Hospital wards and screening centres want to test people for infection and metabolic disease from one breath, beside the chair, with the answer on a screen within a minute. They need a mobile breath sampling station: a proton-transfer-reaction time-of-flight mass spectrometer on wheels, with a mouthpiece that one operator brings to each seated patient. It must stay where it is put while the patient blows.

Moist breath must not condense on its way to the analyser. Spent breath must leave clean, and none may flow back to the next patient. If the vacuum fails, the analyser's high voltage must go off by itself. The station moves between rooms during the day without losing its vacuum.

| Need | Target or limit |
|---|---|
| Volume | 30 a year |
| Floor space on its wheels | 700 x 1,000 mm |
| Doors, with the screen taken off | 800 x 2,000 mm clear |
| Mass | 220 kg at most |
| Stability | upright on a 10° slope |
| Mouthpiece height | 1,100 to 1,350 mm, within 25° of level |
| Reach in front of the cabinet | 850 mm at least |
| Swing | 50° to each side |
| Pull at the mouthpiece without moving | 10 N |
| Mouthpiece mass | 50 g |
| Force asked of the operator | 40 N at most |
| Walls that the sample touches | 40 °C at least |
| Blowing resistance | 20 mbar at most, at 30 l/min |
| Compounds | up to m/z 200; resolving power 4,000 at m/z 59 |
| Supply | 230 V, 1,100 W at most |
| Without mains | 10 minutes |
| Mouthpiece socket | 15 mm cone, ISO 5356-1 |
| Screen mount | VESA 100 |
| Electronics cases | 19 inch, IEC 60297 |
| Cost to build | 95,000 euros, with at most 5,000 euros of tooling in all |

# The design

**What the chair and the door ask**

1. **Load cases.** The arm must carry its own weight and 10 N at a mouthpiece almost a metre out. The cabinet must resist a 10° slope, and the chamber must resist one bar.

**A two-metre flight path in a small cabinet**

2. **Fold the ions' path and stand it up.** The beam starts 1,043 mm above the ion mirror and the detector sits slightly higher, so the two free legs add up to just over 2.1 m. A straight tube of that length would not pass a 2.0 m door. Laid flat, the folded chamber is 1,314 mm long and breaks the 1,000 mm limit. Upright, it fits a frame of 480 x 615 x 1,460 mm.

3. **Turn the electronics on their side.** Nine rack units take 9 x 44.45 = 400 mm, the width between the posts. Lying normally, the 482.6 mm fronts need a 565 mm frame, and the castors would then sweep 719 mm.

4. **Hang the frame between its castors.** Bent 9.53 mm S355 outriggers put the castors outside the posts, with the frame 20 mm above the floor. At the worst castor heading, the wheels stand 228 mm from the middle. The centre of mass may then lie 228/tan 10° = 1,293 mm high; I estimate 0.9 m. Castors under the posts would lift everything 85 mm and lower that limit to 1,112 mm.

5. **Slotted 40 mm profile, not a welded cabinet.** Thirty frames a year do not pay for welding fixtures, and the front slots also guide the arm's lift.

**Keeping the ions in step**

6. **Chamber.** The flight tube is 6061 box section, 127 x 228.6 mm with 12.7 mm walls. One bar on the 203 mm inner span gives 0.1 x 203²/(2 x 12.7²) = 13 MPa, against a yield stress of about 115 MPa beside the welds. Both flanges' seal faces are milled after welding, in one clamping, because they set the mirror parallel to the extractor.

7. **Electrodes.** Laser-cut 1.52 mm stainless plates stand 12.5 mm apart on alumina spacers. The focus depends on that pitch, so the spacers are ground to suit each lot of sheet.

8. **Stages.** Reactor, ion guide and lens room are pumped separately and parted by 0.8 mm orifices. Pilots align them, and the source comes off alone for cleaning. The stage insulator and the holders of lenses and rods are PPS, which costs less than PEEK.

**An arm that a hand can set**

9. **No motors.** The operator is present for every patient. A drive that holds 10 N at the mouth can also push with 10 N against it, and would need sensors and brakes. Friction costs less.

10. **A lift as well as a tilt.** Tilting alone, at pitch and wrist together, covers about 265 mm while the head stays within 23° of level. That is barely the 250 mm asked, and each height then dictates the head's angle. A carriage that slides ±100 mm sets the height separately. A 65 N gas spring balances the carriage and arm, and a knob clamps it. One newton metre on the M6 knob gives about 830 N, and two faces at a friction of 0.15 hold 250 N.

11. **Hinges.** All use disc springs at 1,000 N each, and the swivel has four of them nested; the friction values are assumed.

| Axis | Range | 10 N pull and weight | Holds |
|---|---|---|---|
| Swivel | ±60° | 8.9 N m sideways | 2 x 4,000 N x 0.16 x 9.3 mm = 11.9 N m |
| Pitch | 60° | about 4.2 N m | 2 x 1,000 N x 0.3 x (8.1 + 6.6) mm = 8.8 N m |
| Wrist | 20° | about 3.2 N m | about 7.7 N m, estimated |

The boom's bronze bushes turn on a fixed swivel pin. With one spring there, the boom at its longest would swing from 3 N m/0.89 m = 3.4 N. Four hold 13 N, and the arm still gives way when a patient turns.

Their 4,000 N pull the pin's threaded end with 4,000/63 = 64 MPa. They also bend the clevis's cheeks, which reach 27 mm from a root 44 mm wide. At 11 mm thick, these see 6 x 4,000 x 27/(44 x 11²) = 122 MPa, less than half the yield stress of 6061-T6; the tongue between them is therefore only 14 mm thick. The pin's set screw, tightened to 6 N m, presses with about 5,000 N and holds 5,000 N x (2 + 0.15 x 6) mm = 14.5 N m.

**Breath that must stay warm**

12. **One unbroken tube.** Rotary gas joints would add seals and cold spots. Instead, pitch and wrist are hollow stainless balls with a 14 mm bore, through which the 6.35 mm tube and a 3.5 mm lead run.

13. **Heat.** The tip block is held at 45 °C and the line at 60 °C. Each heater is in series with its own thermal cut-out, at 72 and 77 °C.

14. **Exhaust.** Spent breath leaves through a non-return valve, a warmed hose and a HEPA filter. At 30 l/min the 10 mm port sees 6.4 m/s, or 0.24 mbar of dynamic pressure. The two valves, in mouthpiece and outlet, and the filter therefore decide the resistance.

**Power and wiring**

15. **Peak load.** The interlock keeps high voltage, pulser and RF driver off until the vacuum is good, so they never add to the turbo pump's run-up. That peak is 300 W for the scroll pump, 200 W for the computer, 25 W for the screen, 90 W for the heater box and 15.8 A x 24 V/0.9 = 421 W: 1,036 W in all.

16. **Bought units.** These include the pumps, detector, gauges, supplies, computer, UPS with battery, castors and fans. The scroll pump stands on soft mounts, because it shares the floor plate with the analyser.

17. **Cables and hoses.** High-voltage leads are coaxial. The sample line and clean-air tube have slack behind the front for the lift. The breath hose hangs in a free loop and leaves its root through a 45° elbow, clear of the swung boom.

**Making thirty a year**

- Profiles: sawn, drilled and anodised.
- Panels: 1.9 mm aluminium, laser-cut and powder coated. The air intake has 1,800 holes, so it is punched with a cluster tool.
- Line shells, bumpers and saddle: sintered PA12. Moulds for these shapes would exceed the tooling limit.
- Vacuum housings: turned or milled, with sealing faces and pilots cut together where possible.
- Hinges: bronze on steel, aluminium or nylon, without lubricant near the patient.

**Assembly**

1. Load the slots with rails and nuts, square the frame, and fit castors, floor and scroll pump.
2. Stack mirror and extractor in a clean room, close the chamber, add the stages and leak-test.
3. Lower the analyser in by its two eye bolts; fit gas shelf, upper rails and rack modules.
4. Close the panels, slide the lift's bars into the front slots, screw the carriage to them, and pin on the boom.
5. Thread the line, set the hinge friction, and fit head and hose.
6. Add the screen, then the bumpers, UPS with battery, heater box and camera.

**Service**

- Four M4 screws free the source.
- The detector lifts out under the top panel and leaves through the right side.
- The head's collar slides back 50 mm to bare its plug and tube fitting.

**Check against the brief**

- Volume: met; only the rack strips' extrusion has to be bought in a larger lot.
- Floor space: met, 634 x 897 mm at the worst castor headings.
- Doors: met only with screen and screen arm off, at 634 mm wide and 1,831 mm high over the camera. With only the screen off, as asked, the arm as drawn makes it 900 mm wide: **missed**, unless the arm folds back beside the cabinet, which the bought unit has yet to show.
- Mass: 195 kg by estimate; to be tested. Three castors would carry 65 kg each, against 100 kg rated.
- Slope: to be tested; the estimate leaves about 0.39 m in hand, less 57 mm for each 10 mm that boom and screen shift the centre of mass sideways.
- Mouthpiece height: met, 987 to 1,503 mm with the wrist 5° above its lower stop. At 1,100 mm the head points 23° down with the lift at its bottom.
- Reach: met, 956 mm straight ahead at the shortest setting.
- Swing: met, 60° each way.
- 10 N pull: met by calculation up, down and sideways. With the arm at its longest, the boom swings from 11.9 N m/0.89 m = 13 N. The swivel's friction, and its washers' wear at 14.5 MPa, are to be tested.
- 50 g mouthpiece: met; it adds 0.5 N.
- Operator's force: about 30 N for pitch and wrist and 15 N for the swivel by calculation, applied at the mouthpiece. Friction a third above the assumed values would reach the 40 N, so hinges and lift are to be tested.
- Sample walls: **missed in the disposable mouthpiece**, which is not heated. Behind it they are set to 45 and 60 °C; the coolest wall there is to be tested. Question to the buyer, to be answered before release: may the 40 °C start at the socket? If not, a heated sleeve round the mouthpiece has to be worked out.
- Blowing resistance: to be tested with both valves and the filter.
- Answer within a minute: to be tested, from breath to screen.
- Compounds: the estimated flight time at m/z 200 is 59 µs, within the 67 µs between pulses; to be tested.
- Resolving power: near 5,000 by estimate; to be tested.
- Supply: 230 V and 1,036 W by calculation, without the UPS's own losses and charging; to be tested, since only 64 W are in hand. A UPS under 94% efficient uses them up, so the turbo pump's run-up current must be lowered and room for charging worked out.
- Ten minutes without mains, and moves between rooms under vacuum: to be tested. At 1,036 W, ten minutes take 173 Wh, against which the battery's capacity has to be checked.
- Mouthpiece cone, VESA 100 and rack fronts: met, with 15.47 mm at 1:40, 100 x 100 mm, and 482.6 mm with screws 465.1 mm apart.
- Clean exhaust, no backflow, high voltage off when the vacuum fails: filter, valve and interlock are there for them; to be tested. The scroll pump's outlet, by which the analysed share leaves, needs a filter too.
- Cost and tooling: not costed. Stock profile, sintered nylon, PPS and hand-set joints serve them; the rack strips' extrusion needs a die and the air intake a cluster tool. Both totals have to be worked out before release.

There are two more weak spots. While the arm is fitted, the inlet cover hangs on the line's root and its bay stays open, so a hand can reach the high-voltage leads and the moving lift arm. Before release, a fixed cover must close the bay round line, tubes and lift arm; room for the slack in front of it and the turbo pump's cooling have to be worked out. The front switch cuts the analyser's voltages, but there is no separate stop button. This stays open: the buyer must say whether the wards require one, which would go in series with that switch.

The model still lacks the fixed cover over the bay, the scroll pump's outlet filter and any heated sleeve round the mouthpiece.

design.py (build123d, millimetres) builds the pieces and their assembly, and ends with product, the parts list, where each made piece names the folder of its shop programs. Its other words: bodies: what moves as one, the first standing still; joins: how the copies of a body hold; joints: a tree, each at 0 in the pose drawn; holds_by: the pair that keeps a setting, or hand, or load; stops: copies that meet at the end of a range; cables: drawn only; order: each copy with the way it comes from, and how far; show: about six seconds of the product at work; carries: the load of its use; yearly: how many are made in a year; spec: the ratings, loads, sizes and flows of such a product; drives: what moves each axis; tools: tool points with their payload. Part 1 of 7:

FILE: design.py
"""Breath sampling station: a PTR-TOF mass spectrometer in a tower of slotted profile, with a heated sample line on a hand-set boom."""

import math
from collections import namedtuple
from functools import cache

from build123d import *


X, Y, Z = Vector(1, 0, 0), Vector(0, 1, 0), Vector(0, 0, 1)
BASE, HUNG = (Align.CENTER, Align.CENTER, Align.MIN), (Align.CENTER, Align.CENTER, Align.MAX)
SIDES = (-1, 1)
PITCH = {3: 0.5, 4: 0.7, 5: 0.8, 6: 1, 8: 1.25, 12: 1.75}
CLEAR = {3: 3.4, 4: 4.5, 5: 5.5, 6: 6.6, 8: 9}
WASHER_T = 1.6
FINE = 1.5  # pitch of the gland, port and sleeve threads


def grid(a, b):
    """The four corners at plus and minus a and b."""
    return [(i * a, j * b) for i in SIDES for j in SIDES]


def polar(radius, degrees):
    return radius * math.cos(math.radians(degrees)), radius * math.sin(math.radians(degrees))


# ---- Frame: 40 x 40 profile with 8 mm slots
PROFILE, PROFILE_R, CORE = 40, 4, 6.8
SLOT, LIP, SLOT_ROOM, SLOT_WALL, SLOT_DEPTH = 8.2, 4.5, 20, 7, 12.25
HALF = PROFILE / 2
WIDTH, HEIGHT = 480, 1480
DEPTH, FRAME_FOOT = 615, 20
LEVELS = (FRAME_FOOT + HALF, 373, 898, HEIGHT - HALF)
BAYS = [(low + HALF, high - HALF) for low, high in zip(LEVELS, LEVELS[1:])]
POST_X, POST_Y = WIDTH / 2 - HALF, (HALF, DEPTH - HALF)
UPRIGHT_L, CROSS_L, SIDE_L = HEIGHT - FRAME_FOOT, WIDTH - 2 * PROFILE, DEPTH - 2 * PROFILE
KEY_HOLE, CORE_THREAD, NUT_L = 7, 22, 22
BUMPER_BALL, BUMPER_IN, BUMPER_TIP, BUMPER_OUT = 28, 13, 12, 4
BUMPER_SCREW, BUMPER_WALL = 22, 4.5
CASTOR_H, WHEEL_D, WHEEL_W, TRAIL = 105, 75, 50, 24
CASTOR_AT, CASTOR_EAR, STEM_HOLE = (32, 76), 20, 12.5  # the stem, sideways from the upright's middle and out from its face
OUTRIGGER_T, OUTRIGGER_R, OUTRIGGER_SCREWS, STEM_L, STEM_WASHER = 9.53, 19, (33, 56), 25, 2.5
DECK_W, DECK_FRONT = 464, 45
FLOOR_T, FLOOR_BACK, FLOOR_SCREWS = 9.53, 570, (100, 515)
SHELF_T, SHELF_BACK, SHELF_SCREWS = 4.76, 280, (85, 250)
FLOOR_Z, SHELF_Z = BAYS[0][0] + FLOOR_T, BAYS[2][0] + SHELF_T

# ---- Panels, let in between the profiles on clip blocks
PANEL_T, PANEL_GAP, PANEL_BACK, PANEL_INSET = 1.9, 1, 4.9, 12
BLOCK_L, BLOCK_H, BLOCK_T = 18, 19, 10
EDGE_X, CORNER_X = CROSS_L / 2 - PANEL_INSET, 148
UPPER_ROWS, LOWER_ROWS = (951, 1101, 1402), (136, 278)
PLAIN_INSET = 75  # of the side, rear and top panels' screws from the corners
SPLIT_X = 74
MESH_D, MESH_PITCH, MESH_COUNT = 3.5, (10, 5), (36, 50)
FAN_T, LARGE_FAN, BIG_FAN, SMALL_FAN, FAN_SCREWS = 25, 120, 80, 60, {120: 105, 80: 71.5, 60: 50}
GUARD_T, FILTER_T = 1.6, 5
GAS_FAN = (137, 1242)
GAS_PORTS = [(87 + 26.5 * k, 1113) for k in range(4)]
BULKHEADS, VALVE_AT = [(87, 997), (165, 997)], (172, 1057)
REAR_FAN, MAINS_AT, INLET_CUTOUT, REAR_EARTH = (120, 260), (120, 130), (47, 27.5), (50, 130)
RACK_FAN, TURBO_FAN, AIR_SLOT, AIR_SLOT_PITCH = (120, 640), (110, 1330), (6, 80), (14, 95)
GROMMET_HOLE, GROMMET_BORE, COVER_GROMMETS = 32, 26, ((25, 19.5), (14, 9))
SIDE_GROMMET, REAR_GROMMET = (DEPTH / 2, 1125), (120, 1180)
SIDE_CABLES, REAR_CABLES = [(-6, 4, 6), (0, -6, 6), (6, 4, 4)], [(5, 5, 6), (-6, 5, 3.5)]  # across, up and diameter in their entry
HEAD_LEADS, LEADS_DROP = [(-3, 0, 3.5), (3, 0, 4.5)], 6  # to the head and to the heated line likewise

# ---- 19 inch rack on its side (IEC 60297): middle, units and half the screw spacing of each front
UNIT, RACK_L, RACK_HOLES, RACK_T, RACK_SLOT, RACK_APERTURE = 44.45, 482.6, 465.1, 3.04, (7, 10.3, 3), 452
RACK_Z = sum(BAYS[1]) / 2
RACK = {"blank": (-3 * UNIT, 3, 28.575), "rf": (-UNIT, 1, 15.875), "supply": (UNIT, 3, 28.575), "computer": (3.5 * UNIT, 2, 38.1)}
UNIT_SCREWS = {"rf": grid(13.5, 206), "computer": grid(27, 206)}
VENT_X, VENT_D, VENT_PITCH, VENT_COUNT, VENT_BLOCKS, VENT_STEP = -41, 3, 5.5, 6, 12, 34
SUPPLY_FANS, SUPPLY_LAMPS, SUPPLY_SWITCH, SWITCH_CUTOUT = [(21, 62), (21, -176)], [(33, 198), (33, 186)], (35, 154), (12.6, 19)
SHEET_T, SHEET_R, POST_BAR, STANDOFF_H, STANDOFF_D = 1.52, 2, 9.525, 8, 4.2
CASE_W, CASE_H, CASE_D, CASE_LIP = 124, 436, 270, 84
CASE_WINDOW, CASE_INLET, BULKHEAD_D, BULKHEAD_PITCH = (33, 172, 24, 70), (-32, -130), 12, 1
CASE_SOCKETS = {"SHV": {"push": (0, 155), "pull": (32, 155), "cathode": (0, 35), "anode": (32, 0), "detector": (0, 0), "mirror": (32, -35)},
                "Power": {"rf": (-32, 120), "turbo": (0, -95), "terminals": (32, -160)}, "Signal": {"gauge": (-32, 155), "start": (32, 120), "control": (32, 35)}}
CASE_POSTS = [(y, s * 200) for y in (50, 250) for s in SIDES]
CASE_STUDS = [(-14, z) for z in (-205, 0, 205)] + [(48, z) for z in (-132, 0, 122)]  # pressed flush into the front
CASE_UNITS = {"Power supply": (150, -130, 170, 100, 70), "High voltage supply": (150, 0, 170, 120, 70), "Pulser": (190, 135, 90, 80, 70)}  # y, z, length, height, depth
CASE_BOARD, CASE_EARTH = (88, 135), (252, -100)
BOARD_L, BOARD_W, BOARD_T, BOARD_HOLES, BOARD_HOLE = 80, 60, 1.6, grid(35.5, 25.5), 3.2
INTERLOCK_PLUGS = {"supply": (20, 20), "rf": (-10, -21), "high voltage": (2, -21), "pulser": (18, -21), "gauge": (-12, 22), "switch": (3, 22),
                   "power lamp": (31, -8), "high voltage lamp": (-22, -21), "upper fan": (32, 17.5), "lower fan": (32, 1)}
HEATER_PLUGS = {"supply": (26, 20), "line heater": (-3, 20), "tip heater": (-22, 20), "hose heater": (8, 2),
                "line pulse": (-12, -21), "tip pulse": (-26, -21), "controller": (4, -21), "fan": (20, -21)}
UNIT_INSET = 12  # of a bought unit's fixing holes from its edges

# ---- Analyser
MOUNT_D, MOUNT_H, MOUNT_WAIST, MOUNT_STUD, MOUNT_BUSH = 30, 25, 18, 9, 13  # as loaded: the analyser swings at 11 Hz
PUMP_MOUNT_D, PUMP_MOUNT_H = 45, 30  # as loaded: the scroll pump swings at 8 Hz, and passes on an eighth of its shaking at 24 Hz
BEAM_X, CHAMBER_Y = -77, 432
FLIGHT_W, FLIGHT_D, FLIGHT_WALL, FLIGHT_R, FLIGHT_SOCKET = 127, 228.6, 12.7, 22.7, 3
WELD_NECK, WELD_LIP = 12, 3
WINDOW = (FLIGHT_W - 2 * FLIGHT_WALL, FLIGHT_D - 2 * FLIGHT_WALL, FLIGHT_R - FLIGHT_WALL)
FLANGE_W, FLANGE_D, FLANGE_R, FLANGE_T, HOUSING_H, FOOT_W = 176, 278, 5, 18, 120, 236
CHAMBER_SCREWS, FOOT_MOUNTS, LID_MOUNTS = grid(76.5, 75) + grid(55, 127.5), grid(103, 110), [(s * 28, -108) for s in SIDES]
CORD, GROOVE_W, GROOVE_H, SEAL_OFFSET = 3, 4, 2.3, 6
STEADY_T, STEADY_W = 6.35, 44
FOOT_Z = FLOOR_Z + MOUNT_H
LID_Z = BAYS[2][1] - STEADY_T - MOUNT_H - FLANGE_T
BEAM_Z = LID_Z - HOUSING_H / 2
FLIGHT_Z = FOOT_Z + 2 * FLANGE_T + WELD_NECK - FLIGHT_SOCKET
FLIGHT_L = LID_Z - HOUSING_H - FLANGE_T - WELD_NECK + FLIGHT_SOCKET - FLIGHT_Z
TURBO_PORT, TURBO_SEAL, TURBO_SCREWS, TURBO_FLANGE = 90, 100, grid(48, 48), 12
EXTRACTOR_Y, DETECTOR_Y, GAUGE_AT, LIFTING_EYES = -52, 52, (-32, -15), [(s * 76.5, -12) for s in SIDES]
DETECTOR_PORT, DETECTOR_SEAL, DETECTOR_FLANGE, DETECTOR_DEPTH, DETECTOR_SCREWS = 54, 63, 8, 26, grid(29, 29)
PORT_THREAD, LEAD_THREAD, GAS_THREAD = 20, 12, 8
ELECTRODE_D, MIRROR_PLATE, ELECTRODE_HOLE, ELECTRODE_PITCH = 92, (92, 148, 12), 7, 12.5  # close plates with broad rims screen the ions from the earthed wall
EXTRACTOR_RODS, MIRROR_RODS = [polar(38, angle) for angle in (0, 135, 225)], grid(38, 64)  # clear of the beam, and in the corners
EXTRACTOR_WINDOW, MIRROR_WINDOW, RING_WINDOW = (32, 60, 2), (44, 100, 4), (50, 106, 10)  # the packet is 36 long, and walks 28 in the mirror
GAUZE_T, GAUZE_RIM, GAUZE_PITCH, GAUZE_BAR = 0.1, 4, 4, 0.2
SPACER_D, SPACER_L, MIRROR_RINGS, ROD_IN = 10, ELECTRODE_PITCH - SHEET_T, 10, 8
LONG_SPACER_L = (HOUSING_H - SPACER_L) / 2 - SHEET_T  # the beam runs through the middle of the extractor's first gap
SLEEVE, MIRROR_ROD_L, EXTRACTOR_ROD_L = (6.8, 4.2), 190, 95
RESISTOR_AT, RESISTOR_HOLE, GRID_PIN_AT, GRID_PIN_HOLE = [(s * 38, 0) for s in SIDES], 2, (30, 0), 10
STAGE_D, STAGE_FLAT, STAGE_BORE, STAGE_SPOT, REACTOR_L, GUIDE_L, END_ROOM = 76, 33, 50, 4, 100, 60, 2.5
JOINT_D, JOINT_FLAT, PILOT_D, PILOT_L, PILOT_PLAY, SEAL_ROOM, END_GAP = 110, 49, 60, 8, 0.1, 7.5, 0.5
GUIDE_SCREWS, GUIDE_SCREW_SEAT = grid(36, 20), (11, 9)
REACTOR_FLANGE, REACTOR_SCREWS, REACTOR_LIP = 16, [polar(46, 45 + 90 * k) for k in range(4)], (44, 1)
CONICAL_WASHER = (14, 6.4, 1.5, 1.75)  # DIN 6796: outside, bore, thickness and fitted height; 2 high when free
INSULATOR_L, SKIMMER_D, SKIMMER_L, SKIMMER_BORE, SKIMMER_WEB, ORIFICE = 25, 40, 6, 36, 1, 0.8
DRIFT_AT, HEATER_MAT = 38, (86, 120, 2)  # the mat: length, degrees, thickness
LENS_SOCKET, LENS_ROOM, LENS_DEPTH, BEAM_HOLE, LENS_APERTURE = 21, 48, 32, 16, 3
LENS_PORT_Y, LENS_PORT_THREAD, LENS_PORT_D = -117, 26, 24
TUBE_LENS_D, TUBE_LENS_BORE, TUBE_LENS_L, TUBE_LENS_AT, TUBE_LENS_GAP, LENS_CONTACT_AT = 20, 8, 12.5, 2.5, 2, (12.5, 27.5)  # in from the housing's face
SOURCE_T, SOURCE_BOSS, SOURCE_BOSS_L, SOURCE_BORE, SOURCE_SPOT = 8, 40, 26, 22, 1.5
SOURCE_SCREWS = [polar(33.5, 45 + 90 * k) for k in range(4)]
ANODE_D, ANODE_NOSE, ANODE_SIDE_HOLE, LINER_FLOOR, CAPILLARY_D, PIN_SLEEVE = 14, (9.5, 7, 6), 5, 2, 1.6, 4  # the nose: outside, bore, length
CONTACT_SPRING = (11, 0.6, 5, 4)  # mean diameter, wire, fitted length, turns; 9 long when free
POLE_D, POLE_PIN, POLE_PIN_L, POLE_AT, GLASS_D, GLASS_BORE = 12.7, 10, 9, grid(10.3, 10.3), 13, 10
SHEATH_D, SHEATH_L, SHEATH_FROM = 14, 80, 4  # from the glass's front end
HOLDER_T, HOLDER_RECESS, HOLDER_LIP, HOLDER_VENT, HOLDER_VENTS = END_ROOM + POLE_PIN_L, (44, 1.5), 12, 6, [polar(18, 90 * k) for k in range(4)]
TIGHT = 0.05  # of the press fits in PPS, on the diameter
DOWEL_TIGHT = 0.02  # the holes for ISO 2338 m6 pins are reamed so much under size
PUMP_Y, PUMP_MOUNTS, PUMP_FOOT = 168, grid(130, 88), 8
STRIP_AT, STRIP_SIZE, EARTH_AT, BOND_AT, FOOT_BOND = (130, 450), (60, 180, 45), (70, 548), (72, 320), (105, -60)
SHELF_UNITS = {"Water reservoir": [(-160, 225)], "Calibration bottle": [(-65, 225)], "Clean air unit": [(140, 223)], "Bypass pump": [(-140, 115)], "Exhaust filter": [(-55, 120)], "Flow controller": [(10, 125), (50, 125), (90, 125)], "Terminal strip": [(175, 110)]}
SHELF_FIXINGS, CUP_FLOOR, CUP_H, CUP_WALL = (-25, 25), 12, 50, 3
CUPS = {"Water reservoir": "Bottle holder", "Exhaust filter": "Bottle holder", "Calibration bottle": "Cylinder holder"}

# ---- Carriage
BAR_Z, BAR_Y, CAP_T, LIFT = 1250, -100, 4, 100
LIFT_GAP = 1  # the carriage stands on its sliders, clear of the uprights
STUB_L = HALF - BAR_Y - CAP_T - LIFT_GAP
ANGLE_LEG, ANGLE_T, ANGLE_W, ANGLE_HOLE = 38.1, 6.35, 38, 23
LIFT_HOLE, SLIDER_L, SLIDER_HEAD, SLIDER_W, SLIDER_NECK, SLIDER_SHOULDER, SLIDER_FOOT = HALF + ANGLE_HOLE, 320, 16, 15, 7.6, -4.9, -9
SHOE_L, SHOE_PLAY, SHOE_SCREW = 12, 0.1, -5
LOCK_T, LOCK_W, KNOB_STUD = 1.9, 28, 15
GAS_SPRING, GAS_EYE, GAS_EYE_W = (15, 240, 6, 225), (60, 40), 16  # tube and rod, each across and long; its eye, behind the uprights' face and above the bar
LIFT_ARM_T, LIFT_ARM_W, LIFT_ARM_SCREWS = 6.35, 36, (-50, -24)
ROOT = Vector(BEAM_X, -72, 1305)  # where the line passes the cover's face
COVER_TILT, COVER_LINE = 8.5, (-89, 1312)  # the line's place on the cover when, with the arm taken off, this is screwed into its bay
ROOT_D, ROOT_BORE, ROOT_L, ROOT_FLANGE, ROOT_FLANGE_T, ROOT_FLAT = 44, 20, 42, 78, 8, 32
ROOT_SCREWS = [polar(33, 90 + 120 * k) for k in range(3)]
SADDLE_W, SADDLE_FOOT, SADDLE_EARS, SADDLE_SCREWS = 30, 6, (-36, 76), (-16, -30)
HOSE_D, HOSE_X, HOSE_BOSS = 28, 47, 35
HOSE_THREAD, HOSE_NUT, EXHAUST_D, EXHAUST_BORE = 16, (24, 8), 19, 15
HOSE_WALL, AIR_ENTRY = (-19, -13), (31, -81)  # from the line's root: the wall of the hose fitting, and where the clean air passes the cover
KNEE_LEGS, KNEE_BEND, KNEE_BORE, KNEE_ANGLE, KNEE_DROOP = (26, 6), 12, 12, 45, 30  # that fitting is an elbow, turned to the right and so far down

# ---- Boom and swivel
BOOM_X, BOOM_Y, BOOM_L = -113, -205, 556
SWIVEL, SWING = Vector(-97, -168, BAR_Z), 60
PIN_D, PIN_HEAD, PIN_HEAD_T, PIN_END, PIN_FLATS, PIN_FLATS_L, DOWEL = 12, 24, 3, 24, 10.4, 3, 8
PIN_SCREW_L, PIN_SCREW_FLAT, END_PLAY = 16, 12.7, 0.5  # the set screw, the length of its flat, and the room under the tongue
BUSH_D, BUSH_FLANGE, BUSH_FLANGE_T = 15, 22, 1.5
TONGUE_T, TONGUE_R, SWIVEL_FOOT_T, SWIVEL_FOOT, SWIVEL_SCREWS = 14, 21, 10, (-70, 40), (-58, -30, 30)
CLEVIS_GAP, CLEVIS_R, CLEVIS_BASE, CLEVIS_KEY = TONGUE_T + 2 * BUSH_FLANGE_T + END_PLAY, 19, 10, (8, 3, 7)
STOP_R, STOP_ANGLE, STOP_SLOT = 17, 225, 9
THRUST_T, PRESSURE_T = SHEET_T, 3.04
SPRING = (16, 8.2, 0.9, 1)  # disc spring DIN 2093 A16: outside, bore, thickness and fitted height; 1.25 high when free
SWIVEL_SPRINGS, SPRING_NEST = 4, 0.935  # nested, so that their forces add up; the step from one to the next

# ---- Sample line
LINE_D, LINE_WALL, LINE_BEND, CORE_D = 46, 2.5, 250, 6.35
LAGGING_D, CUT_OUT_AT, CUT_OUT_D, CUT_OUT_L = 12, 80, 16, 30  # the line's cut-out, down from the inlet cross
UNION_AT, UNION_WAY, UNION_D, UNION_L = Vector(-32, -111, 1180), Vector(-3, 1, 8).normalized(), 9, 24  # in the clean air tube
PITCH_AT = Vector(BOOM_X, -730, 1299)
LINE_WAY = [Vector(BEAM_X, -228, ROOT.Z), Vector(BEAM_X, -300, ROOT.Z), Vector(-98, -458, 1294), Vector(-109, -600, 1305), Vector(BOOM_X, -670, PITCH_AT.Z), PITCH_AT]
SEAM_WAY = (LINE_WAY[2] - LINE_WAY[1]).normalized()
SEAM = LINE_WAY[1] + SEAM_WAY * 118
SEAM_LAP, PRINT_PLAY = 12, 0.3
CUFF_RING, STRAP_Y, STRAP_W, STRAP_T, LEG_T, LEG_H = 2, -276, 12, 3, 6.35, 32
RING_D, RING_W = 49.5, 15
BALL_R, BALL_BORE, BALL_STEM, BALL_STEM_END, HINGE_SCREW = 20.5, 14, 24, 25, 8
Ball = namedtuple("Ball", "flat nose mouth lug")
PITCH_BALL, WRIST_BALL = Ball(16, 11, 31, 11), Ball(13.5, 14.5, 27, 12.5)  # the lug's radius
SHELL_PIN, SHELL_PIN_L, STEM_PINS_AT, STEM_PINS = 4, 12, -21, (0, 180, 270)
PAD_W, PAD_TAIL, PAD_T, LUG_ROOM, PITCH_LUG, PITCH_SPRINGS = 17, 6, 4.76, 1.5, 21.7, 3
WRIST_PAD_T, WRIST_PAD_L, WRIST_PAD_PIN, WRIST_RECESS, WRIST_KEY_HOLE = 3.04, 32, 27, (18, 0.5), 6
YOKE_R, YOKE_GAP, YOKE_RING, YOKE_NOSE, YOKE_HEEL, YOKE_SCREWS = 27, PITCH_LUG + LUG_ROOM, (15, 27), 12, 38, (1, 27)
PITCH_UP, WRIST_UP, WRIST_DOWN = 60, 15, 5
HEAD_DOWN, HEAD_LEFT, ELBOW_RUN, ELBOW_BEND, ELBOW_BORE = 45, 17, (40, 29), 45, 18
HEAD_WAY = Vector(0, -1, 0).rotate(Axis.X, HEAD_DOWN).rotate(Axis.Z, -HEAD_LEFT)
WRIST_AXIS = Vector(-1, 0, 0).rotate(Axis.Z, -HEAD_LEFT)
WRIST_AT = PITCH_AT - Y * ELBOW_RUN[0] + HEAD_WAY * ELBOW_RUN[1]

# ---- Head, measured along it from the wrist
NECK_END, NECK_BORE, NECK_GROOVE, NECK_KEY = 107, 34, (3.4, 2), 13.5
NECK_WINDOW, NECK_WINDOW_W = (72, 100), 36
NECK_WAIST, SOCKET_AT, SOCKET_D, SOCKET_L = 20, 14.5, 9, 15
COLLAR_D, COLLAR = 58, (62, 117)
COLLAR_SCREW, COLLAR_THREAD, COLLAR_SLIDE = 67, 48, 50
WAIST_D, WAIST_END, BODY_D, BODY_END = 39, 135, 42, 196
NOSE_D, NOSE_END, NOSE_THREAD, NOSE_IN = 31, 226, 30, 12
BLOCK_D, TIP_BLOCK, BREATH_BORE, EXHAUST_AT, BODY_BORE = 26, (142, BODY_END - NOSE_IN), 12, 173, 23
SPOT_D, SPOT_DEPTH, POCKET_D, POCKET_L = 22, 2.5, 3.2, 25
EXHAUST_RING, EXHAUST_SEAT = 10, 7.5
NOSE_RING, NOSE_CORD, NOSE_RECESS, NOSE_RECESS_D = 14, 2, 1.5, 19.5
SPOUT_HOLE, SPOUT_PLAY = 14.5, 0.2
POCKET_ANGLES = (90, 0, 180)  # heater, Pt100, thermal cut-out
POCKETS = [polar(9.4, a) for a in POCKET_ANGLES]
CONE_D, CONE_L, CONE_TAPER, CONE_LEAD = 15.47, 16, 1 / 40, 1  # 15 mm breathing cone, ISO 5356-1
TIP_END = 271

# ---- On top
UPS_W, UPS_D, UPS_H, BATTERY_H, BEZEL_T, UPS_EARS = 432, DEPTH - HALF - ANGLE_HOLE, 85, 43, 12, 420
UPS_BRACKETS, TIE_HOLE, TIE_W = (-120, 120), 21, 24
BOX_W, BOX_D, BOX_H, BOX_FOOT = 200, 260, 100, 8
TOP_Z = HEIGHT + UPS_H + BATTERY_H
BOX_AT = Vector(-60, 160, TOP_Z + BOX_FOOT)
BOX_DIAL, DIAL_CUTOUT, BOX_FAN, BOX_POST_X = (-64, 64), (45, 22.2), (1, 46), 88
BOX_POST_Z = BOX_H - SHEET_T - POST_BAR / 2
BOX_LID_SCREWS, BOX_FEET = (-90, 90), grid(78, 110)
BOX_SUPPLY, BOX_BOARD, BOX_INLET, BOX_GROMMET, BOX_EARTH = (45, 20, 90, 130, 30), (-48, 50), (45, 60), (-48, 55), (20, 112)
CAMERA_AT = Vector(84, 200, TOP_Z)
MAGNET_D, MAGNET_T, MAGNET_STUD = 40, 8, 6
MONITOR_AT, MONITOR_W, MONITOR_H, MONITOR_T, MONITOR_TILT, BEZEL_W = Vector(524, 117, 1435), 513, 310, 45, 12, 18
VESA, ARM_POST, ARM_SCREWS = grid(50, 50), (37, 1162, 1262), (1146, 1320)  # VESA 100


# ======== Features that many pieces share

Bore = namedtuple("Bore", "at along d depth kind pitch")


def plain(at, along, d, depth):
    return Bore(Vector(at), Vector(along), d, depth, "plain", 0)


def reamed(at, along, d, depth):
    return Bore(Vector(at), Vector(along), d, depth, "reamed", 0)


def tapped(at, along, d, depth, pitch=None):
    """Tapped right through."""
    return Bore(Vector(at), Vector(along), d, depth, "tapped", pitch or PITCH[d])


def blind(at, along, d, depth, pitch=None):
    """Tapped so deep, in a hole that goes two pitches further."""
    return Bore(Vector(at), Vector(along), d, depth, "blind", pitch or PITCH[d])


def tap_drill(d, pitch):
    return round(d - pitch + 0.01, 1)


def seat(at, out=Z, x=None):
    """The place at a point whose z looks along out."""
    return Plane(Vector(at), x_dir=x, z_dir=out).location


def outward(plane, hole):
    """The way out of a hole, in a piece that lies on plane."""
    return plane.from_local_coords(-hole.along) - plane.origin


def drill(holes):
    for hole in holes:
        with Locations(seat(hole.at, hole.along)):
            Cylinder(hole.d / 2, hole.depth, align=BASE, mode=Mode.SUBTRACT)
            if hole.kind == "blind":
                Cylinder(tap_drill(hole.d, hole.pitch) / 2, hole.depth + 2 * hole.pitch, align=BASE, mode=Mode.SUBTRACT)


def outline(corners, plane=Plane.XY):
    """A sketch through corners (u, v) or (u, v, radius)."""
    with BuildSketch(plane) as sketch:
        Polygon(*[c[:2] for c in corners], align=None)
        for u, v, radius in (c for c in corners if len(c) == 3):
            fillet(sketch.vertices().sort_by_distance((u, v, 0))[0], radius)
    return sketch.sketch


def rounded(width, length, radius, z=0):
    with BuildSketch(Plane.XY.offset(z)) as sketch:
        RectangleRounded(width, length, radius)
    return sketch.sketch


def turn(corners, mode=Mode.ADD):
    """Revolves a half section (radius, z) about z."""
    revolve(outline(corners, Plane.XZ), Axis.Z, mode=mode)


def block(xs, ys, zs, mode=Mode.ADD):
    with Locations((min(xs), min(ys), min(zs))):
        Box(*(abs(b - a) for a, b in (xs, ys, zs)), align=Align.MIN, mode=mode)


def peg(at, along, d, length, mode=Mode.ADD):
    with Locations(seat(at, along)):
        Cylinder(d / 2, length, align=BASE, mode=mode)


def hexagon(across, z, height, mode=Mode.ADD):
    with BuildSketch(Plane.XY.offset(z)) as sketch:
        RegularPolygon(across / 2, 6, major_radius=False)
    extrude(sketch.sketch, height, mode=mode)


def pipe(corners, bend, d, mode=Mode.ADD):
    """Sweeps a circle through corners that are rounded to bend."""
    with BuildLine() as way:
        FilletPolyline(*corners, radius=bend)
    with BuildSketch(Plane(corners[0], z_dir=Vector(corners[1]) - Vector(corners[0]))) as section:
        Circle(d / 2)
    sweep(section.sketch, way.wire(), mode=mode)


def plate(shape, thickness, holes=(), windows=()):
    """A flat sheet on z = 0: holes (x, y, d), and windows (x, y, width, height, corner radius)."""
    rims = [Wire.make_circle(d / 2, Plane((x, y, 0))) for x, y, d in holes]
    rims += [Pos(x, y) * (rounded(w, h, r).wire() if r else Wire.make_rect(w, h)) for x, y, w, h, r in windows]
    with BuildPart() as part:
        extrude(Face(shape.face().outer_wire(), rims), thickness, dir=Z, clean=False)
    return part.part


def oblong(xs, ys, radius=1):
    return outline([(x, y, radius) if radius else (x, y) for x, y in ((xs[0], ys[0]), (xs[1], ys[0]), (xs[1], ys[1]), (xs[0], ys[1]))])


def channel(width, left, right, plane):
    """The section of a bent U: its underside on v = 0, its legs so high."""
    w, t, r = width / 2, SHEET_T, SHEET_R
    return outline([(-w, left), (-w, 0, r + t), (w, 0, r + t), (w, right), (w - t, right), (w - t, t, r), (t - w, t, r), (t - w, left)], plane)


def tangent(point, radius, side):
    """Where a line from point touches a circle about the origin."""
    return polar(radius, math.degrees(math.atan2(point[1], point[0]) + side * math.acos(radius / math.hypot(*point))))


def fan_holes(x, y, size):
    return [(x, y, size - 4)] + [(x + i, y + j, CLEAR[4]) for i, j in grid(FAN_SCREWS[size] / 2, FAN_SCREWS[size] / 2)]


def unit_holes(length, width):
    return grid(length / 2 - UNIT_INSET, width / 2 - UNIT_INSET)


# ======== Frame

def profile_corners():
    """The slotted section, side by side round its middle."""
    floor, wall = HALF - SLOT_DEPTH, HALF - SLOT_WALL
    half = [(SLOT / 2, HALF), (SLOT / 2, HALF - LIP), (SLOT_ROOM / 2, HALF - LIP), (SLOT_ROOM / 2, wall), (SLOT_ROOM / 2 - wall + floor, floor)]
    side, corners = [(HALF, HALF, PROFILE_R)] + half + [(-u, v) for u, v in reversed(half)], []
    for _ in range(4):
        corners, side = corners + side, [(-c[1], c[0], *c[2:]) for c in side]
    return corners


def slotted(length, holes):
    with BuildPart() as part:
        extrude(outline(profile_corners()), length)
        peg((0, 0, 0), Z, CORE, length, Mode.SUBTRACT)
        drill(holes)
    return part.part


def key_hole(z, way):
    return plain(Z * z - way * HALF, way, KEY_HOLE, PROFILE)


def core_threads(length):
    return [blind((0, 0, 0), Z, 8, CORE_THREAD), blind((0, 0, length), -Z, 8, CORE_THREAD)]


UPRIGHT_HOLES = [key_hole(z - FRAME_FOOT, way) for z in LEVELS for way in (X, Y)]
STUB_HOLES = [key_hole(-BAR_Y - LIFT_GAP, X)]
BOOM_HOLES = core_threads(BOOM_L)[:1]


def make_upright():
    return slotted(UPRIGHT_L, UPRIGHT_HOLES)


def make_cross_rail():
    return slotted(CROSS_L, core_threads(CROSS_L))


def make_side_rail():
    return slotted(SIDE_L, core_threads(SIDE_L))


def make_stub():
    return slotted(STUB_L, STUB_HOLES)


def make_boom():
    return slotted(BOOM_L, BOOM_HOLES)


def clip_corners(high=BLOCK_H):
    """What hooks into a slot and backs a panel: u from the profile's face, v in from the frame's outside."""
    neck, foot, under = SLOT / 2 - 0.2, 7, -LIP - 0.2
    hook = [(0, -neck), (under, -neck), (under, -foot), (under - 3, -foot), (under - 3, foot), (under, foot), (under, neck), (0, neck), (0, foot), (5, foot)]
    return [(5, PANEL_BACK + BLOCK_T), (high, PANEL_BACK + BLOCK_T), (high, PANEL_BACK), (0, PANEL_BACK)] + [(u, HALF + v) for u, v in hook]


RACK_INSET, STRIP_H = [(BAYS[1][1] - BAYS[1][0] - span) / 2 for span in (RACK_HOLES, RACK_APERTURE)]
RACK_SCREW_X = [middle + s * half for middle, _, half in RACK.values() for s in SIDES]
STRIP_L = CROSS_L - 0.4


def strip_holes(side):
    return [tapped((RACK_INSET, PANEL_BACK, side * x), Y, 6, BLOCK_T) for x in RACK_SCREW_X]


def rack_strip(side):
    with BuildPart() as part:
        extrude(outline(clip_corners(STRIP_H)), STRIP_L / 2, both=True)
        drill(strip_holes(side))
    return part.part


def make_upper_rack_strip():
    return rack_strip(1)


def make_lower_rack_strip():
    return rack_strip(-1)


def make_bumper():
    """A ball corner; the frame's corner is the origin, and the frame lies toward +x, +y and -z."""
    far, near = -BUMPER_IN * math.sqrt(3), BUMPER_OUT * math.sqrt(3)
    lean = math.degrees(math.asin((BUMPER_BALL - BUMPER_TIP) / (near - far)))
    on = lambda radius, centre, angle: (polar(radius, angle)[0], centre + polar(radius, angle)[1])
    diagonal, ups_side = Vector(-1, -1, 1).normalized(), (WIDTH - UPS_W) / 2 - 1
    with BuildPart() as part:
        with BuildSketch(Plane((0, 0, 0), x_dir=X - Y, z_dir=(X - Y).cross(diagonal))):
            with BuildLine():
                ThreePointArc((0, far - BUMPER_BALL), on(BUMPER_BALL, far, 0), on(BUMPER_BALL, far, lean))
                Line(on(BUMPER_BALL, far, lean), on(BUMPER_TIP, near, lean))
                ThreePointArc(on(BUMPER_TIP, near, lean), on(BUMPER_TIP, near, 70), (0, near + BUMPER_TIP))
                Line((0, near + BUMPER_TIP), (0, far - BUMPER_BALL))
            make_face()
        revolve(axis=Axis((0, 0, 0), diagonal))
        block((0, 60), (0, 60), (-60, 0), Mode.SUBTRACT)
        block((ups_side, 60), (-1, 60), (0, 60), Mode.SUBTRACT)
        block((-1, 60), (ups_side, 60), (0, 60), Mode.SUBTRACT)
        for along, out in ((X, -Y), (Y, -X)):
            at = along * HALF - Z * BUMPER_SCREW
            drill([plain(at, out, CLEAR[6], 20), plain(at + out * BUMPER_WALL, out, 12.6, 20)])
    return part.part


def outrigger(side):
    """Bolted to an upright's face (y = 0), with the castor's stem toward side."""
    t, r, top = OUTRIGGER_T, OUTRIGGER_R, CASTOR_H + OUTRIGGER_T
    stem, root = (side * CASTOR_AT[0], -CASTOR_AT[1]), -t - r - 14
    touch = [Vector(stem) + Vector(tangent((s * HALF - stem[0], root - stem[1]), CASTOR_EAR, -s)) for s in SIDES]
    with BuildPart() as part:
        extrude(outline([(0, FRAME_FOOT), (0, top, r + t), (root, top), (root, CASTOR_H), (-t, CASTOR_H, r), (-t, FRAME_FOOT)], Plane.YZ), HALF, both=True)
        with BuildSketch(Plane.XY.offset(CASTOR_H)):
            with BuildLine():
                Polyline(touch[0], (-HALF, root), (HALF, root), touch[1])
                ThreePointArc(touch[1], (stem[0], stem[1] - CASTOR_EAR), touch[0])
            make_face()
        extrude(amount=t)
        drill([plain((*stem, top), -Z, STEM_HOLE, t)] + [plain((0, 0, z), -Y, CLEAR[8], t) for z in OUTRIGGER_SCREWS])
    return part.part


def make_left_outrigger():
    return outrigger(-1)


def make_right_outrigger():
    return outrigger(1)


ANALYSER_MOUNTS = [(BEAM_X + x, CHAMBER_Y + y) for x, y in FOOT_MOUNTS]
SCROLL_MOUNTS = [(x, PUMP_Y + y) for x, y in PUMP_MOUNTS]
STRIP_SCREWS = [(STRIP_AT[0], STRIP_AT[1] + s * (STRIP_SIZE[1] / 2 + 8)) for s in SIDES]
FLOOR_FIXINGS = [(s * POST_X, y) for s in SIDES for y in FLOOR_SCREWS]
FLOOR_THREADS = [tapped((x, y, FLOOR_T), -Z, d, FLOOR_T) for d, spots in ((8, ANALYSER_MOUNTS + SCROLL_MOUNTS), (5, STRIP_SCREWS + [EARTH_AT, BOND_AT])) for x, y in spots]


def make_floor_plate():
    with BuildPart() as part:
        extrude(oblong((-DECK_W / 2, DECK_W / 2), (DECK_FRONT, FLOOR_BACK), 5), FLOOR_T)
        drill([plain((x, y, 0), Z, 10, FLOOR_T) for x, y in FLOOR_FIXINGS] + FLOOR_THREADS)
    return part.part


SHELF_FIXING_AT = [(x, y + dy) for spots in SHELF_UNITS.values() for x, y in spots for dy in SHELF_FIXINGS]
SHELF_BOLTS = [(s * POST_X, y) for s in SIDES for y in SHELF_SCREWS]
LIFT_ARM_X = WASHER_T - CROSS_L / 2
GAS_SPRING_AT = (LIFT_ARM_X + LIFT_ARM_T + GAS_EYE_W / 2, GAS_EYE[0])


def make_shelf():
    holes = [(x, y, CLEAR[8]) for x, y in SHELF_BOLTS] + [(x, y, CLEAR[5]) for x, y in SHELF_FIXING_AT] + [(*GAS_SPRING_AT, CLEAR[8])]
    return plate(oblong((-DECK_W / 2, DECK_W / 2), (DECK_FRONT, SHELF_BACK), 5), SHELF_T, holes)


def make_steady_plate():
    holes = [(x, 0, CLEAR[8]) for x in (-POST_X, POST_X, *(BEAM_X + x for x, _ in LID_MOUNTS))]
    return plate(rounded(DECK_W, STEADY_W, 5), STEADY_T, holes)


def make_battery_tie():
    """Holds the battery pack on the UPS, from behind"""
    return plate(rounded(TIE_W, 2 * TIE_HOLE + TIE_W, 4), RACK_T, [(0, s * TIE_HOLE, CLEAR[5]) for s in SIDES])


# ======== Panels: x runs along the wall from its middle, y is the height above the floor, z looks out

def bay_screws(span, low, high):
    return [(s * (span / 2 - PANEL_INSET), z) for s in SIDES for z in (low + PLAIN_INSET, high - PLAIN_INSET)]


UPPER_EDGES, LOWER_EDGES = [(low + PANEL_INSET, high - PANEL_INSET) for low, high in (BAYS[2], BAYS[0])]
GAS_SCREWS = [(EDGE_X, z) for z in UPPER_ROWS] + [(CORNER_X, z) for z in UPPER_EDGES]
COVER_SCREWS = [(-EDGE_X, z) for z in UPPER_ROWS] + [(x, z) for x in (-CORNER_X, 0) for z in UPPER_EDGES]
MESH_SCREWS = [(s * EDGE_X, z) for s in SIDES for z in LOWER_ROWS] + [(x, z) for x in (-CORNER_X, 0, CORNER_X) for z in LOWER_EDGES]
MESH_FIRST = (-(MESH_COUNT[0] - 0.5) * MESH_PITCH[0] / 2, sum(BAYS[0]) / 2 - (MESH_COUNT[1] - 1) * MESH_PITCH[1] / 2)
TOP_SPAN = (PROFILE, DEPTH - PROFILE)


def panel(span, bay, screws, holes=(), windows=(), corner=1):
    shape = oblong((PANEL_GAP - span / 2, span / 2 - PANEL_GAP), (bay[0] + PANEL_GAP, bay[1] - PANEL_GAP), corner)
    return plate(shape, PANEL_T, [(x, z, CLEAR[5]) for x, z in screws] + list(holes), windows)


def spread(count, pitch):
    return [(k - (count - 1) / 2) * pitch for k in range(count)]


def air_slots(x, z, count):
    """Two rows of slots about a point"""
    return [(x + i, z + j, *AIR_SLOT, 2) for i in spread(count, AIR_SLOT_PITCH[0]) for j in spread(2, AIR_SLOT_PITCH[1])]


def make_mesh_panel():
    mesh = [(MESH_FIRST[0] + (i + j % 2 / 2) * MESH_PITCH[0], MESH_FIRST[1] + j * MESH_PITCH[1], MESH_D) for i in range(MESH_COUNT[0]) for j in range(MESH_COUNT[1])]
    return panel(CROSS_L, BAYS[0], MESH_SCREWS, mesh, corner=0)


def make_gas_panel():
    shape = oblong((SPLIT_X + PANEL_GAP, CROSS_L / 2 - PANEL_GAP), (BAYS[2][0] + PANEL_GAP, BAYS[2][1] - PANEL_GAP))
    holes = [(x, z, CLEAR[5]) for x, z in GAS_SCREWS] + [(x, z, 8.4) for x, z in GAS_PORTS] + [(x, z, 12.4) for x, z in BULKHEADS]
    return plate(shape, PANEL_T, holes + [(*VALVE_AT, CLEAR[3])] + fan_holes(*GAS_FAN, BIG_FAN))


COVER_TUBES = [tuple(Vector(COVER_LINE) + Vector(spot).rotate(Axis.Z, COVER_TILT))[:2] for spot in ((HOSE_X, 0), AIR_ENTRY)]


def make_inlet_cover():
    """Taken out of its bay, it hangs askew on the sample line's root."""
    shape = oblong((PANEL_GAP - CROSS_L / 2, SPLIT_X - PANEL_GAP), (BAYS[2][0] + PANEL_GAP, BAYS[2][1] - PANEL_GAP), 3)
    x0, z0 = COVER_LINE
    holes = [(x, z, CLEAR[5]) for x, z in COVER_SCREWS] + [(x0 + x, z0 + z, CLEAR[3]) for x, z in ROOT_SCREWS]
    return plate(shape, PANEL_T, holes + [(x0, z0, ROOT_D + 0.6)] + [(x, z, d) for (x, z), (d, _) in zip(COVER_TUBES, COVER_GROMMETS)])


def make_lower_side_panel():
    return panel(SIDE_L, BAYS[0], bay_screws(SIDE_L, *BAYS[0]))


def make_middle_side_panel():
    return panel(SIDE_L, BAYS[1], bay_screws(SIDE_L, *BAYS[1]), windows=air_slots(0, RACK_Z, 20))


def make_upper_side_panel():
    return panel(SIDE_L, BAYS[2], bay_screws(SIDE_L, *BAYS[2]), [(SIDE_GROMMET[0] - DEPTH / 2, SIDE_GROMMET[1], GROMMET_HOLE)])


def make_lower_rear_panel():
    holes = fan_holes(-REAR_FAN[0], REAR_FAN[1], BIG_FAN) + [(-REAR_EARTH[0], REAR_EARTH[1], CLEAR[5])]
    return panel(CROSS_L, BAYS[0], bay_screws(CROSS_L, *BAYS[0]), holes, [(-MAINS_AT[0], MAINS_AT[1], *INLET_CUTOUT, 1)])


def make_middle_rear_panel():
    return panel(CROSS_L, BAYS[1], bay_screws(CROSS_L, *BAYS[1]), fan_holes(-RACK_FAN[0], RACK_FAN[1], LARGE_FAN))


def make_upper_rear_panel():
    holes = [(-REAR_GROMMET[0], REAR_GROMMET[1], GROMMET_HOLE)] + fan_holes(-TURBO_FAN[0], TURBO_FAN[1], LARGE_FAN)
    return panel(CROSS_L, BAYS[2], bay_screws(CROSS_L, *BAYS[2]), holes, air_slots(-BEAM_X, sum(BAYS[2]) / 2, 12))


def make_top_panel():
    return panel(CROSS_L, TOP_SPAN, bay_screws(CROSS_L, *TOP_SPAN))


# ======== Rack modules

def rack_slots(name):
    return [(x, y, *RACK_SLOT) for x, y in grid(RACK[name][2], RACK_HOLES / 2)]


def rack_width(name):
    return RACK[name][1] * UNIT - 0.8


def rack_front(name, holes=(), windows=(), corner=1):
    shape = oblong((-rack_width(name) / 2, rack_width(name) / 2), (-RACK_L / 2, RACK_L / 2), corner)
    return plate(shape, RACK_T, [(x, y, CLEAR[4]) for x, y in UNIT_SCREWS.get(name, ())] + list(holes), rack_slots(name) + list(windows))


def make_blank_front():
    return rack_front("blank")


def make_rf_front():
    return rack_front("rf")


def make_computer_front():
    return rack_front("computer")


SUPPLY_HOLES = [hole for x, y in SUPPLY_FANS for hole in fan_holes(x, y, SMALL_FAN)] + [(x, y, 5.1) for x, y in SUPPLY_LAMPS] + [(x, y, 4) for x, y in CASE_STUDS]


def make_supply_front():
    vents = [(VENT_X + x, field + y, VENT_D) for field in spread(VENT_BLOCKS, VENT_STEP) for x in spread(VENT_COUNT, VENT_PITCH) for y in spread(VENT_COUNT, VENT_PITCH)]
    return rack_front("supply", vents + SUPPLY_HOLES, [(*SUPPLY_SWITCH, *SWITCH_CUTOUT, 0)], corner=0)


CASE_UNIT_SCREWS = [(y + i, z + j) for y, z, length, height, _ in CASE_UNITS.values() for i, j in unit_holes(length, height)]
CASE_STANDOFFS = [(CASE_BOARD[0] + i, CASE_BOARD[1] + j) for i, j in BOARD_HOLES]
CASE_POST_L = CASE_W - 2 * SHEET_T


def make_supply_tray():
    """Front lip, right wall and back of the 3U case; the origin is the middle of its front."""
    wall, edge = CASE_W / 2, SHEET_T + SHEET_R
    with BuildPart() as part:
        extrude(channel(CASE_D, CASE_LIP, CASE_W - edge, Plane((wall, CASE_D / 2, 0), x_dir=Y, z_dir=Z)), CASE_H / 2 - SHEET_T - 0.3, both=True)
        drill([plain((x, 0, z), Y, d, SHEET_T) for at in SUPPLY_FANS for x, z, d in fan_holes(*at, SMALL_FAN)] + [plain((x, 0, z), Y, CLEAR[4], SHEET_T) for x, z in CASE_STUDS])
        with BuildSketch(Plane.XZ):
            with Locations(CASE_WINDOW[:2]):
                RectangleRounded(*CASE_WINDOW[2:], 3)
        extrude(amount=-SHEET_T, mode=Mode.SUBTRACT)
        with BuildSketch(Plane.XZ.offset(-CASE_D)):
            with Locations(CASE_INLET):
                RectangleRounded(*INLET_CUTOUT[::-1], 1)
        extrude(amount=SHEET_T, mode=Mode.SUBTRACT)
        drill([plain((x, CASE_D, z), -Y, BULKHEAD_D + 0.3, SHEET_T) for spots in CASE_SOCKETS.values() for x, z in spots.values()])
        drill([plain((wall, y, z), -X, CLEAR[4], SHEET_T) for y, z in CASE_POSTS + CASE_UNIT_SCREWS])
        drill([plain((wall, y, z), -X, STANDOFF_D, SHEET_T) for y, z in CASE_STANDOFFS] + [plain((wall, *CASE_EARTH), -X, CLEAR[5], SHEET_T)])
    return part.part


def make_supply_hood():
    with BuildPart() as part:
        extrude(channel(CASE_H, CASE_W, CASE_W, Plane((-CASE_W / 2, CASE_D / 2, 0), x_dir=Z, z_dir=Y)), CASE_D / 2, both=True)
        drill([plain((-CASE_W / 2, y, z), X, CLEAR[4], SHEET_T) for y, z in CASE_POSTS])
    return part.part


def post_holes(length):
    return [blind((0, 0, -length / 2), Z, 4, 10), blind((0, 0, length / 2), -Z, 4, 10)]


BOX_POST_L = BOX_D - 2 * SHEET_T
BOX_POST_HOLES = post_holes(BOX_POST_L) + [tapped((0, POST_BAR / 2, z), -Y, 4, POST_BAR) for z in BOX_LID_SCREWS]


def make_case_post():
    with BuildPart() as part:
        Box(POST_BAR, POST_BAR, CASE_POST_L)
        drill(post_holes(CASE_POST_L))
    return part.part


def make_box_post():
    with BuildPart() as part:
        Box(POST_BAR, POST_BAR, BOX_POST_L)
        drill(BOX_POST_HOLES)
    return part.part


def bare_board():
    return plate(rounded(BOARD_L, BOARD_W, 2), BOARD_T, [(x, y, BOARD_HOLE) for x, y in BOARD_HOLES])


def make_interlock_board():
    return bare_board()


def make_heater_board():
    return bare_board()


# ======== Heater box: the origin is the middle of its underside

BOX_SUPPLY_SCREWS = [(BOX_SUPPLY[0] + i, BOX_SUPPLY[1] + j) for i, j in unit_holes(*BOX_SUPPLY[2:4])]
BOX_STANDOFFS = [(BOX_BOARD[0] + i, BOX_BOARD[1] + j) for i, j in BOARD_HOLES]
BOX_VENTS = [(x, 22) for x in range(-70, 71, 10)]


def make_box_chassis():
    half, high = BOX_W / 2 - SHEET_T - 0.3, BOX_H - SHEET_T - 0.3
    with BuildPart() as part:
        extrude(channel(BOX_D, high, high, Plane.YZ), half, both=True)
        fillet(part.edges().filter_by(Axis.Y).group_by(Axis.Z)[-1], SHEET_R + 0.5)
        front, back = Plane.XZ.offset(BOX_D / 2), Plane.XZ.offset(SHEET_T - BOX_D / 2)
        with BuildSketch(front):
            with Locations(BOX_DIAL):
                RectangleRounded(*DIAL_CUTOUT, 0.3)
        with BuildSketch(back):
            with Locations(BOX_INLET):
                RectangleRounded(*INLET_CUTOUT, 1)
            with Locations(*BOX_VENTS):
                SlotOverall(18, 4, rotation=90)
        extrude(amount=-SHEET_T, mode=Mode.SUBTRACT)
        drill([plain((x, -BOX_D / 2, z), Y, d, SHEET_T) for x, z, d in fan_holes(*BOX_FAN, SMALL_FAN)])
        drill([plain((BOX_GROMMET[0], BOX_D / 2, BOX_GROMMET[1]), -Y, GROMMET_HOLE, SHEET_T)])
        drill([plain((s * BOX_POST_X, -BOX_D / 2, BOX_POST_Z), Y, CLEAR[4], BOX_D) for s in SIDES])
        drill([plain((x, y, 0), Z, CLEAR[4], SHEET_T) for x, y in BOX_SUPPLY_SCREWS] + [plain((x, y, 0), Z, STANDOFF_D, SHEET_T) for x, y in BOX_STANDOFFS])
        drill([plain((*BOX_EARTH, 0), Z, CLEAR[5], SHEET_T)])
    return part.part


def make_box_cover():
    with BuildPart() as part:
        extrude(channel(BOX_W, BOX_H, BOX_H, Plane((0, 0, BOX_H), x_dir=X, z_dir=Y)), BOX_D / 2, both=True)
        drill([plain((s * BOX_POST_X, y, BOX_H), -Z, CLEAR[4], SHEET_T) for s in SIDES for y in BOX_LID_SCREWS])
    return part.part

# ======== Analyser

def window(grow=0, z=0):
    return rounded(WINDOW[0] + 2 * grow, WINDOW[1] + 2 * grow, WINDOW[2] + grow, z)


def chamber_groove(z):
    """The O-ring's groove round the window, upward from z."""
    with BuildSketch(Plane.XY.offset(z)) as sketch:
        for grow, mode in ((SEAL_OFFSET + GROOVE_W / 2, Mode.ADD), (SEAL_OFFSET - GROOVE_W / 2, Mode.SUBTRACT)):
            RectangleRounded(WINDOW[0] + 2 * grow, WINDOW[1] + 2 * grow, WINDOW[2] + grow, mode=mode)
    extrude(sketch.sketch, GROOVE_H, mode=Mode.SUBTRACT)


def round_groove(plane, mean):
    with BuildSketch(plane) as sketch:
        Circle((mean + GROOVE_W) / 2)
        Circle((mean - GROOVE_W) / 2, mode=Mode.SUBTRACT)
    extrude(sketch.sketch, -GROOVE_H, mode=Mode.SUBTRACT)


def make_flight_tube():
    with BuildPart() as part:
        extrude(rounded(FLIGHT_W, FLIGHT_D, FLIGHT_R), FLIGHT_L)
        extrude(window(), FLIGHT_L, mode=Mode.SUBTRACT)
    return part.part


SOCKET_GROW = FLIGHT_WALL + 0.3
FLANGE_HOLES = [plain((x, y, 0), Z, CLEAR[8], FLANGE_T) for x, y in CHAMBER_SCREWS]


def make_tube_flange():
    """The weld lies on the thin lip of a neck. Both seal faces are milled after welding, in one clamping: they set the mirror parallel to the extractor."""
    with BuildPart() as part:
        extrude(rounded(FLANGE_W, FLANGE_D, FLANGE_R), FLANGE_T)
        extrude(window(SOCKET_GROW + WELD_LIP), FLANGE_T + WELD_NECK)
        extrude(window(), FLANGE_T + WELD_NECK, mode=Mode.SUBTRACT)
        extrude(window(SOCKET_GROW, FLANGE_T + WELD_NECK), -FLIGHT_SOCKET, mode=Mode.SUBTRACT)
        drill(FLANGE_HOLES)
    return part.part


FOOT_HOLES = [plain((x, y, FLANGE_T), -Z, CLEAR[8], FLANGE_T) for x, y in FOOT_MOUNTS] + [blind((x, y, FLANGE_T), -Z, 4, ROD_IN + 1.5) for x, y in MIRROR_RODS]
FOOT_HOLES += [blind((*FOOT_BOND, FLANGE_T), -Z, 5, 13)]
FOOT_THREADS = [tapped((x, y, FLANGE_T), -Z, 8, FLANGE_T) for x, y in CHAMBER_SCREWS] + [tapped((0, 0, 0), Z, LEAD_THREAD, FLANGE_T, FINE)]


def make_mirror_base():
    with BuildPart() as part:
        extrude(rounded(FOOT_W, FLANGE_D, FLANGE_R), FLANGE_T)
        chamber_groove(FLANGE_T - GROOVE_H)
        drill(FOOT_HOLES + FOOT_THREADS)
    return part.part


def contact_thread(at, along):
    return blind(at, along, GAS_THREAD, 10)


def passages(threads, d, depth):
    """What leads on from each thread into the vacuum."""
    return [plain(hole.at, hole.along, d, depth) for hole in threads]


HOUSING_SCREWS = {s: [blind((x, y, s * HOUSING_H / 2), -Z * s, 8, 15) for x, y in CHAMBER_SCREWS] for s in SIDES}
LENS_PORT = blind((FLANGE_W / 2, LENS_PORT_Y, 0), -X, LENS_PORT_THREAD, 12, FINE)
LENS_CONTACTS = [contact_thread((-FLANGE_W / 2, depth - FLANGE_D / 2, 0), X) for depth in LENS_CONTACT_AT]
LENS_WALL = (FLANGE_W - LENS_ROOM) / 2
HOUSING_SIDE = [blind((FLANGE_W / 2, y, z), -X, 8, 16) for y, z in TURBO_SCREWS] + [LENS_PORT] + passages([LENS_PORT], LENS_PORT_D, LENS_WALL + 4)
HOUSING_LEFT = LENS_CONTACTS + passages(LENS_CONTACTS, PIN_SLEEVE + 2.5, LENS_WALL + 0.5)
HOUSING_FRONT = [blind((x, -FLANGE_D / 2, z), Y, 6, 15) for x, z in GUIDE_SCREWS] + [reamed((0, -FLANGE_D / 2, 0), Y, BEAM_HOLE, (FLANGE_D - WINDOW[1]) / 2)]
LENS_BORES = [(PILOT_D + SEAL_ROOM, GROOVE_H), (PILOT_D, LENS_SOCKET), (LENS_ROOM, LENS_DEPTH)]


def make_extractor_housing():
    """The origin lies on the ion beam. The lenses' room in its front wall is the third pumped stage, behind reactor and guide."""
    with BuildPart() as part:
        extrude(rounded(FLANGE_W, FLANGE_D, FLANGE_R), HOUSING_H / 2, both=True)
        extrude(window(), HOUSING_H / 2, both=True, mode=Mode.SUBTRACT)
        chamber_groove(HOUSING_H / 2 - GROOVE_H)
        chamber_groove(-HOUSING_H / 2)
        peg((0, 0, 0), X, TURBO_PORT, FLANGE_W / 2, Mode.SUBTRACT)
        round_groove(Plane.YZ.offset(FLANGE_W / 2), TURBO_SEAL)
        drill([plain((0, -FLANGE_D / 2, 0), Y, *bore) for bore in LENS_BORES])
        drill(HOUSING_SCREWS[1] + HOUSING_SCREWS[-1] + HOUSING_SIDE + HOUSING_LEFT + HOUSING_FRONT)
    return part.part
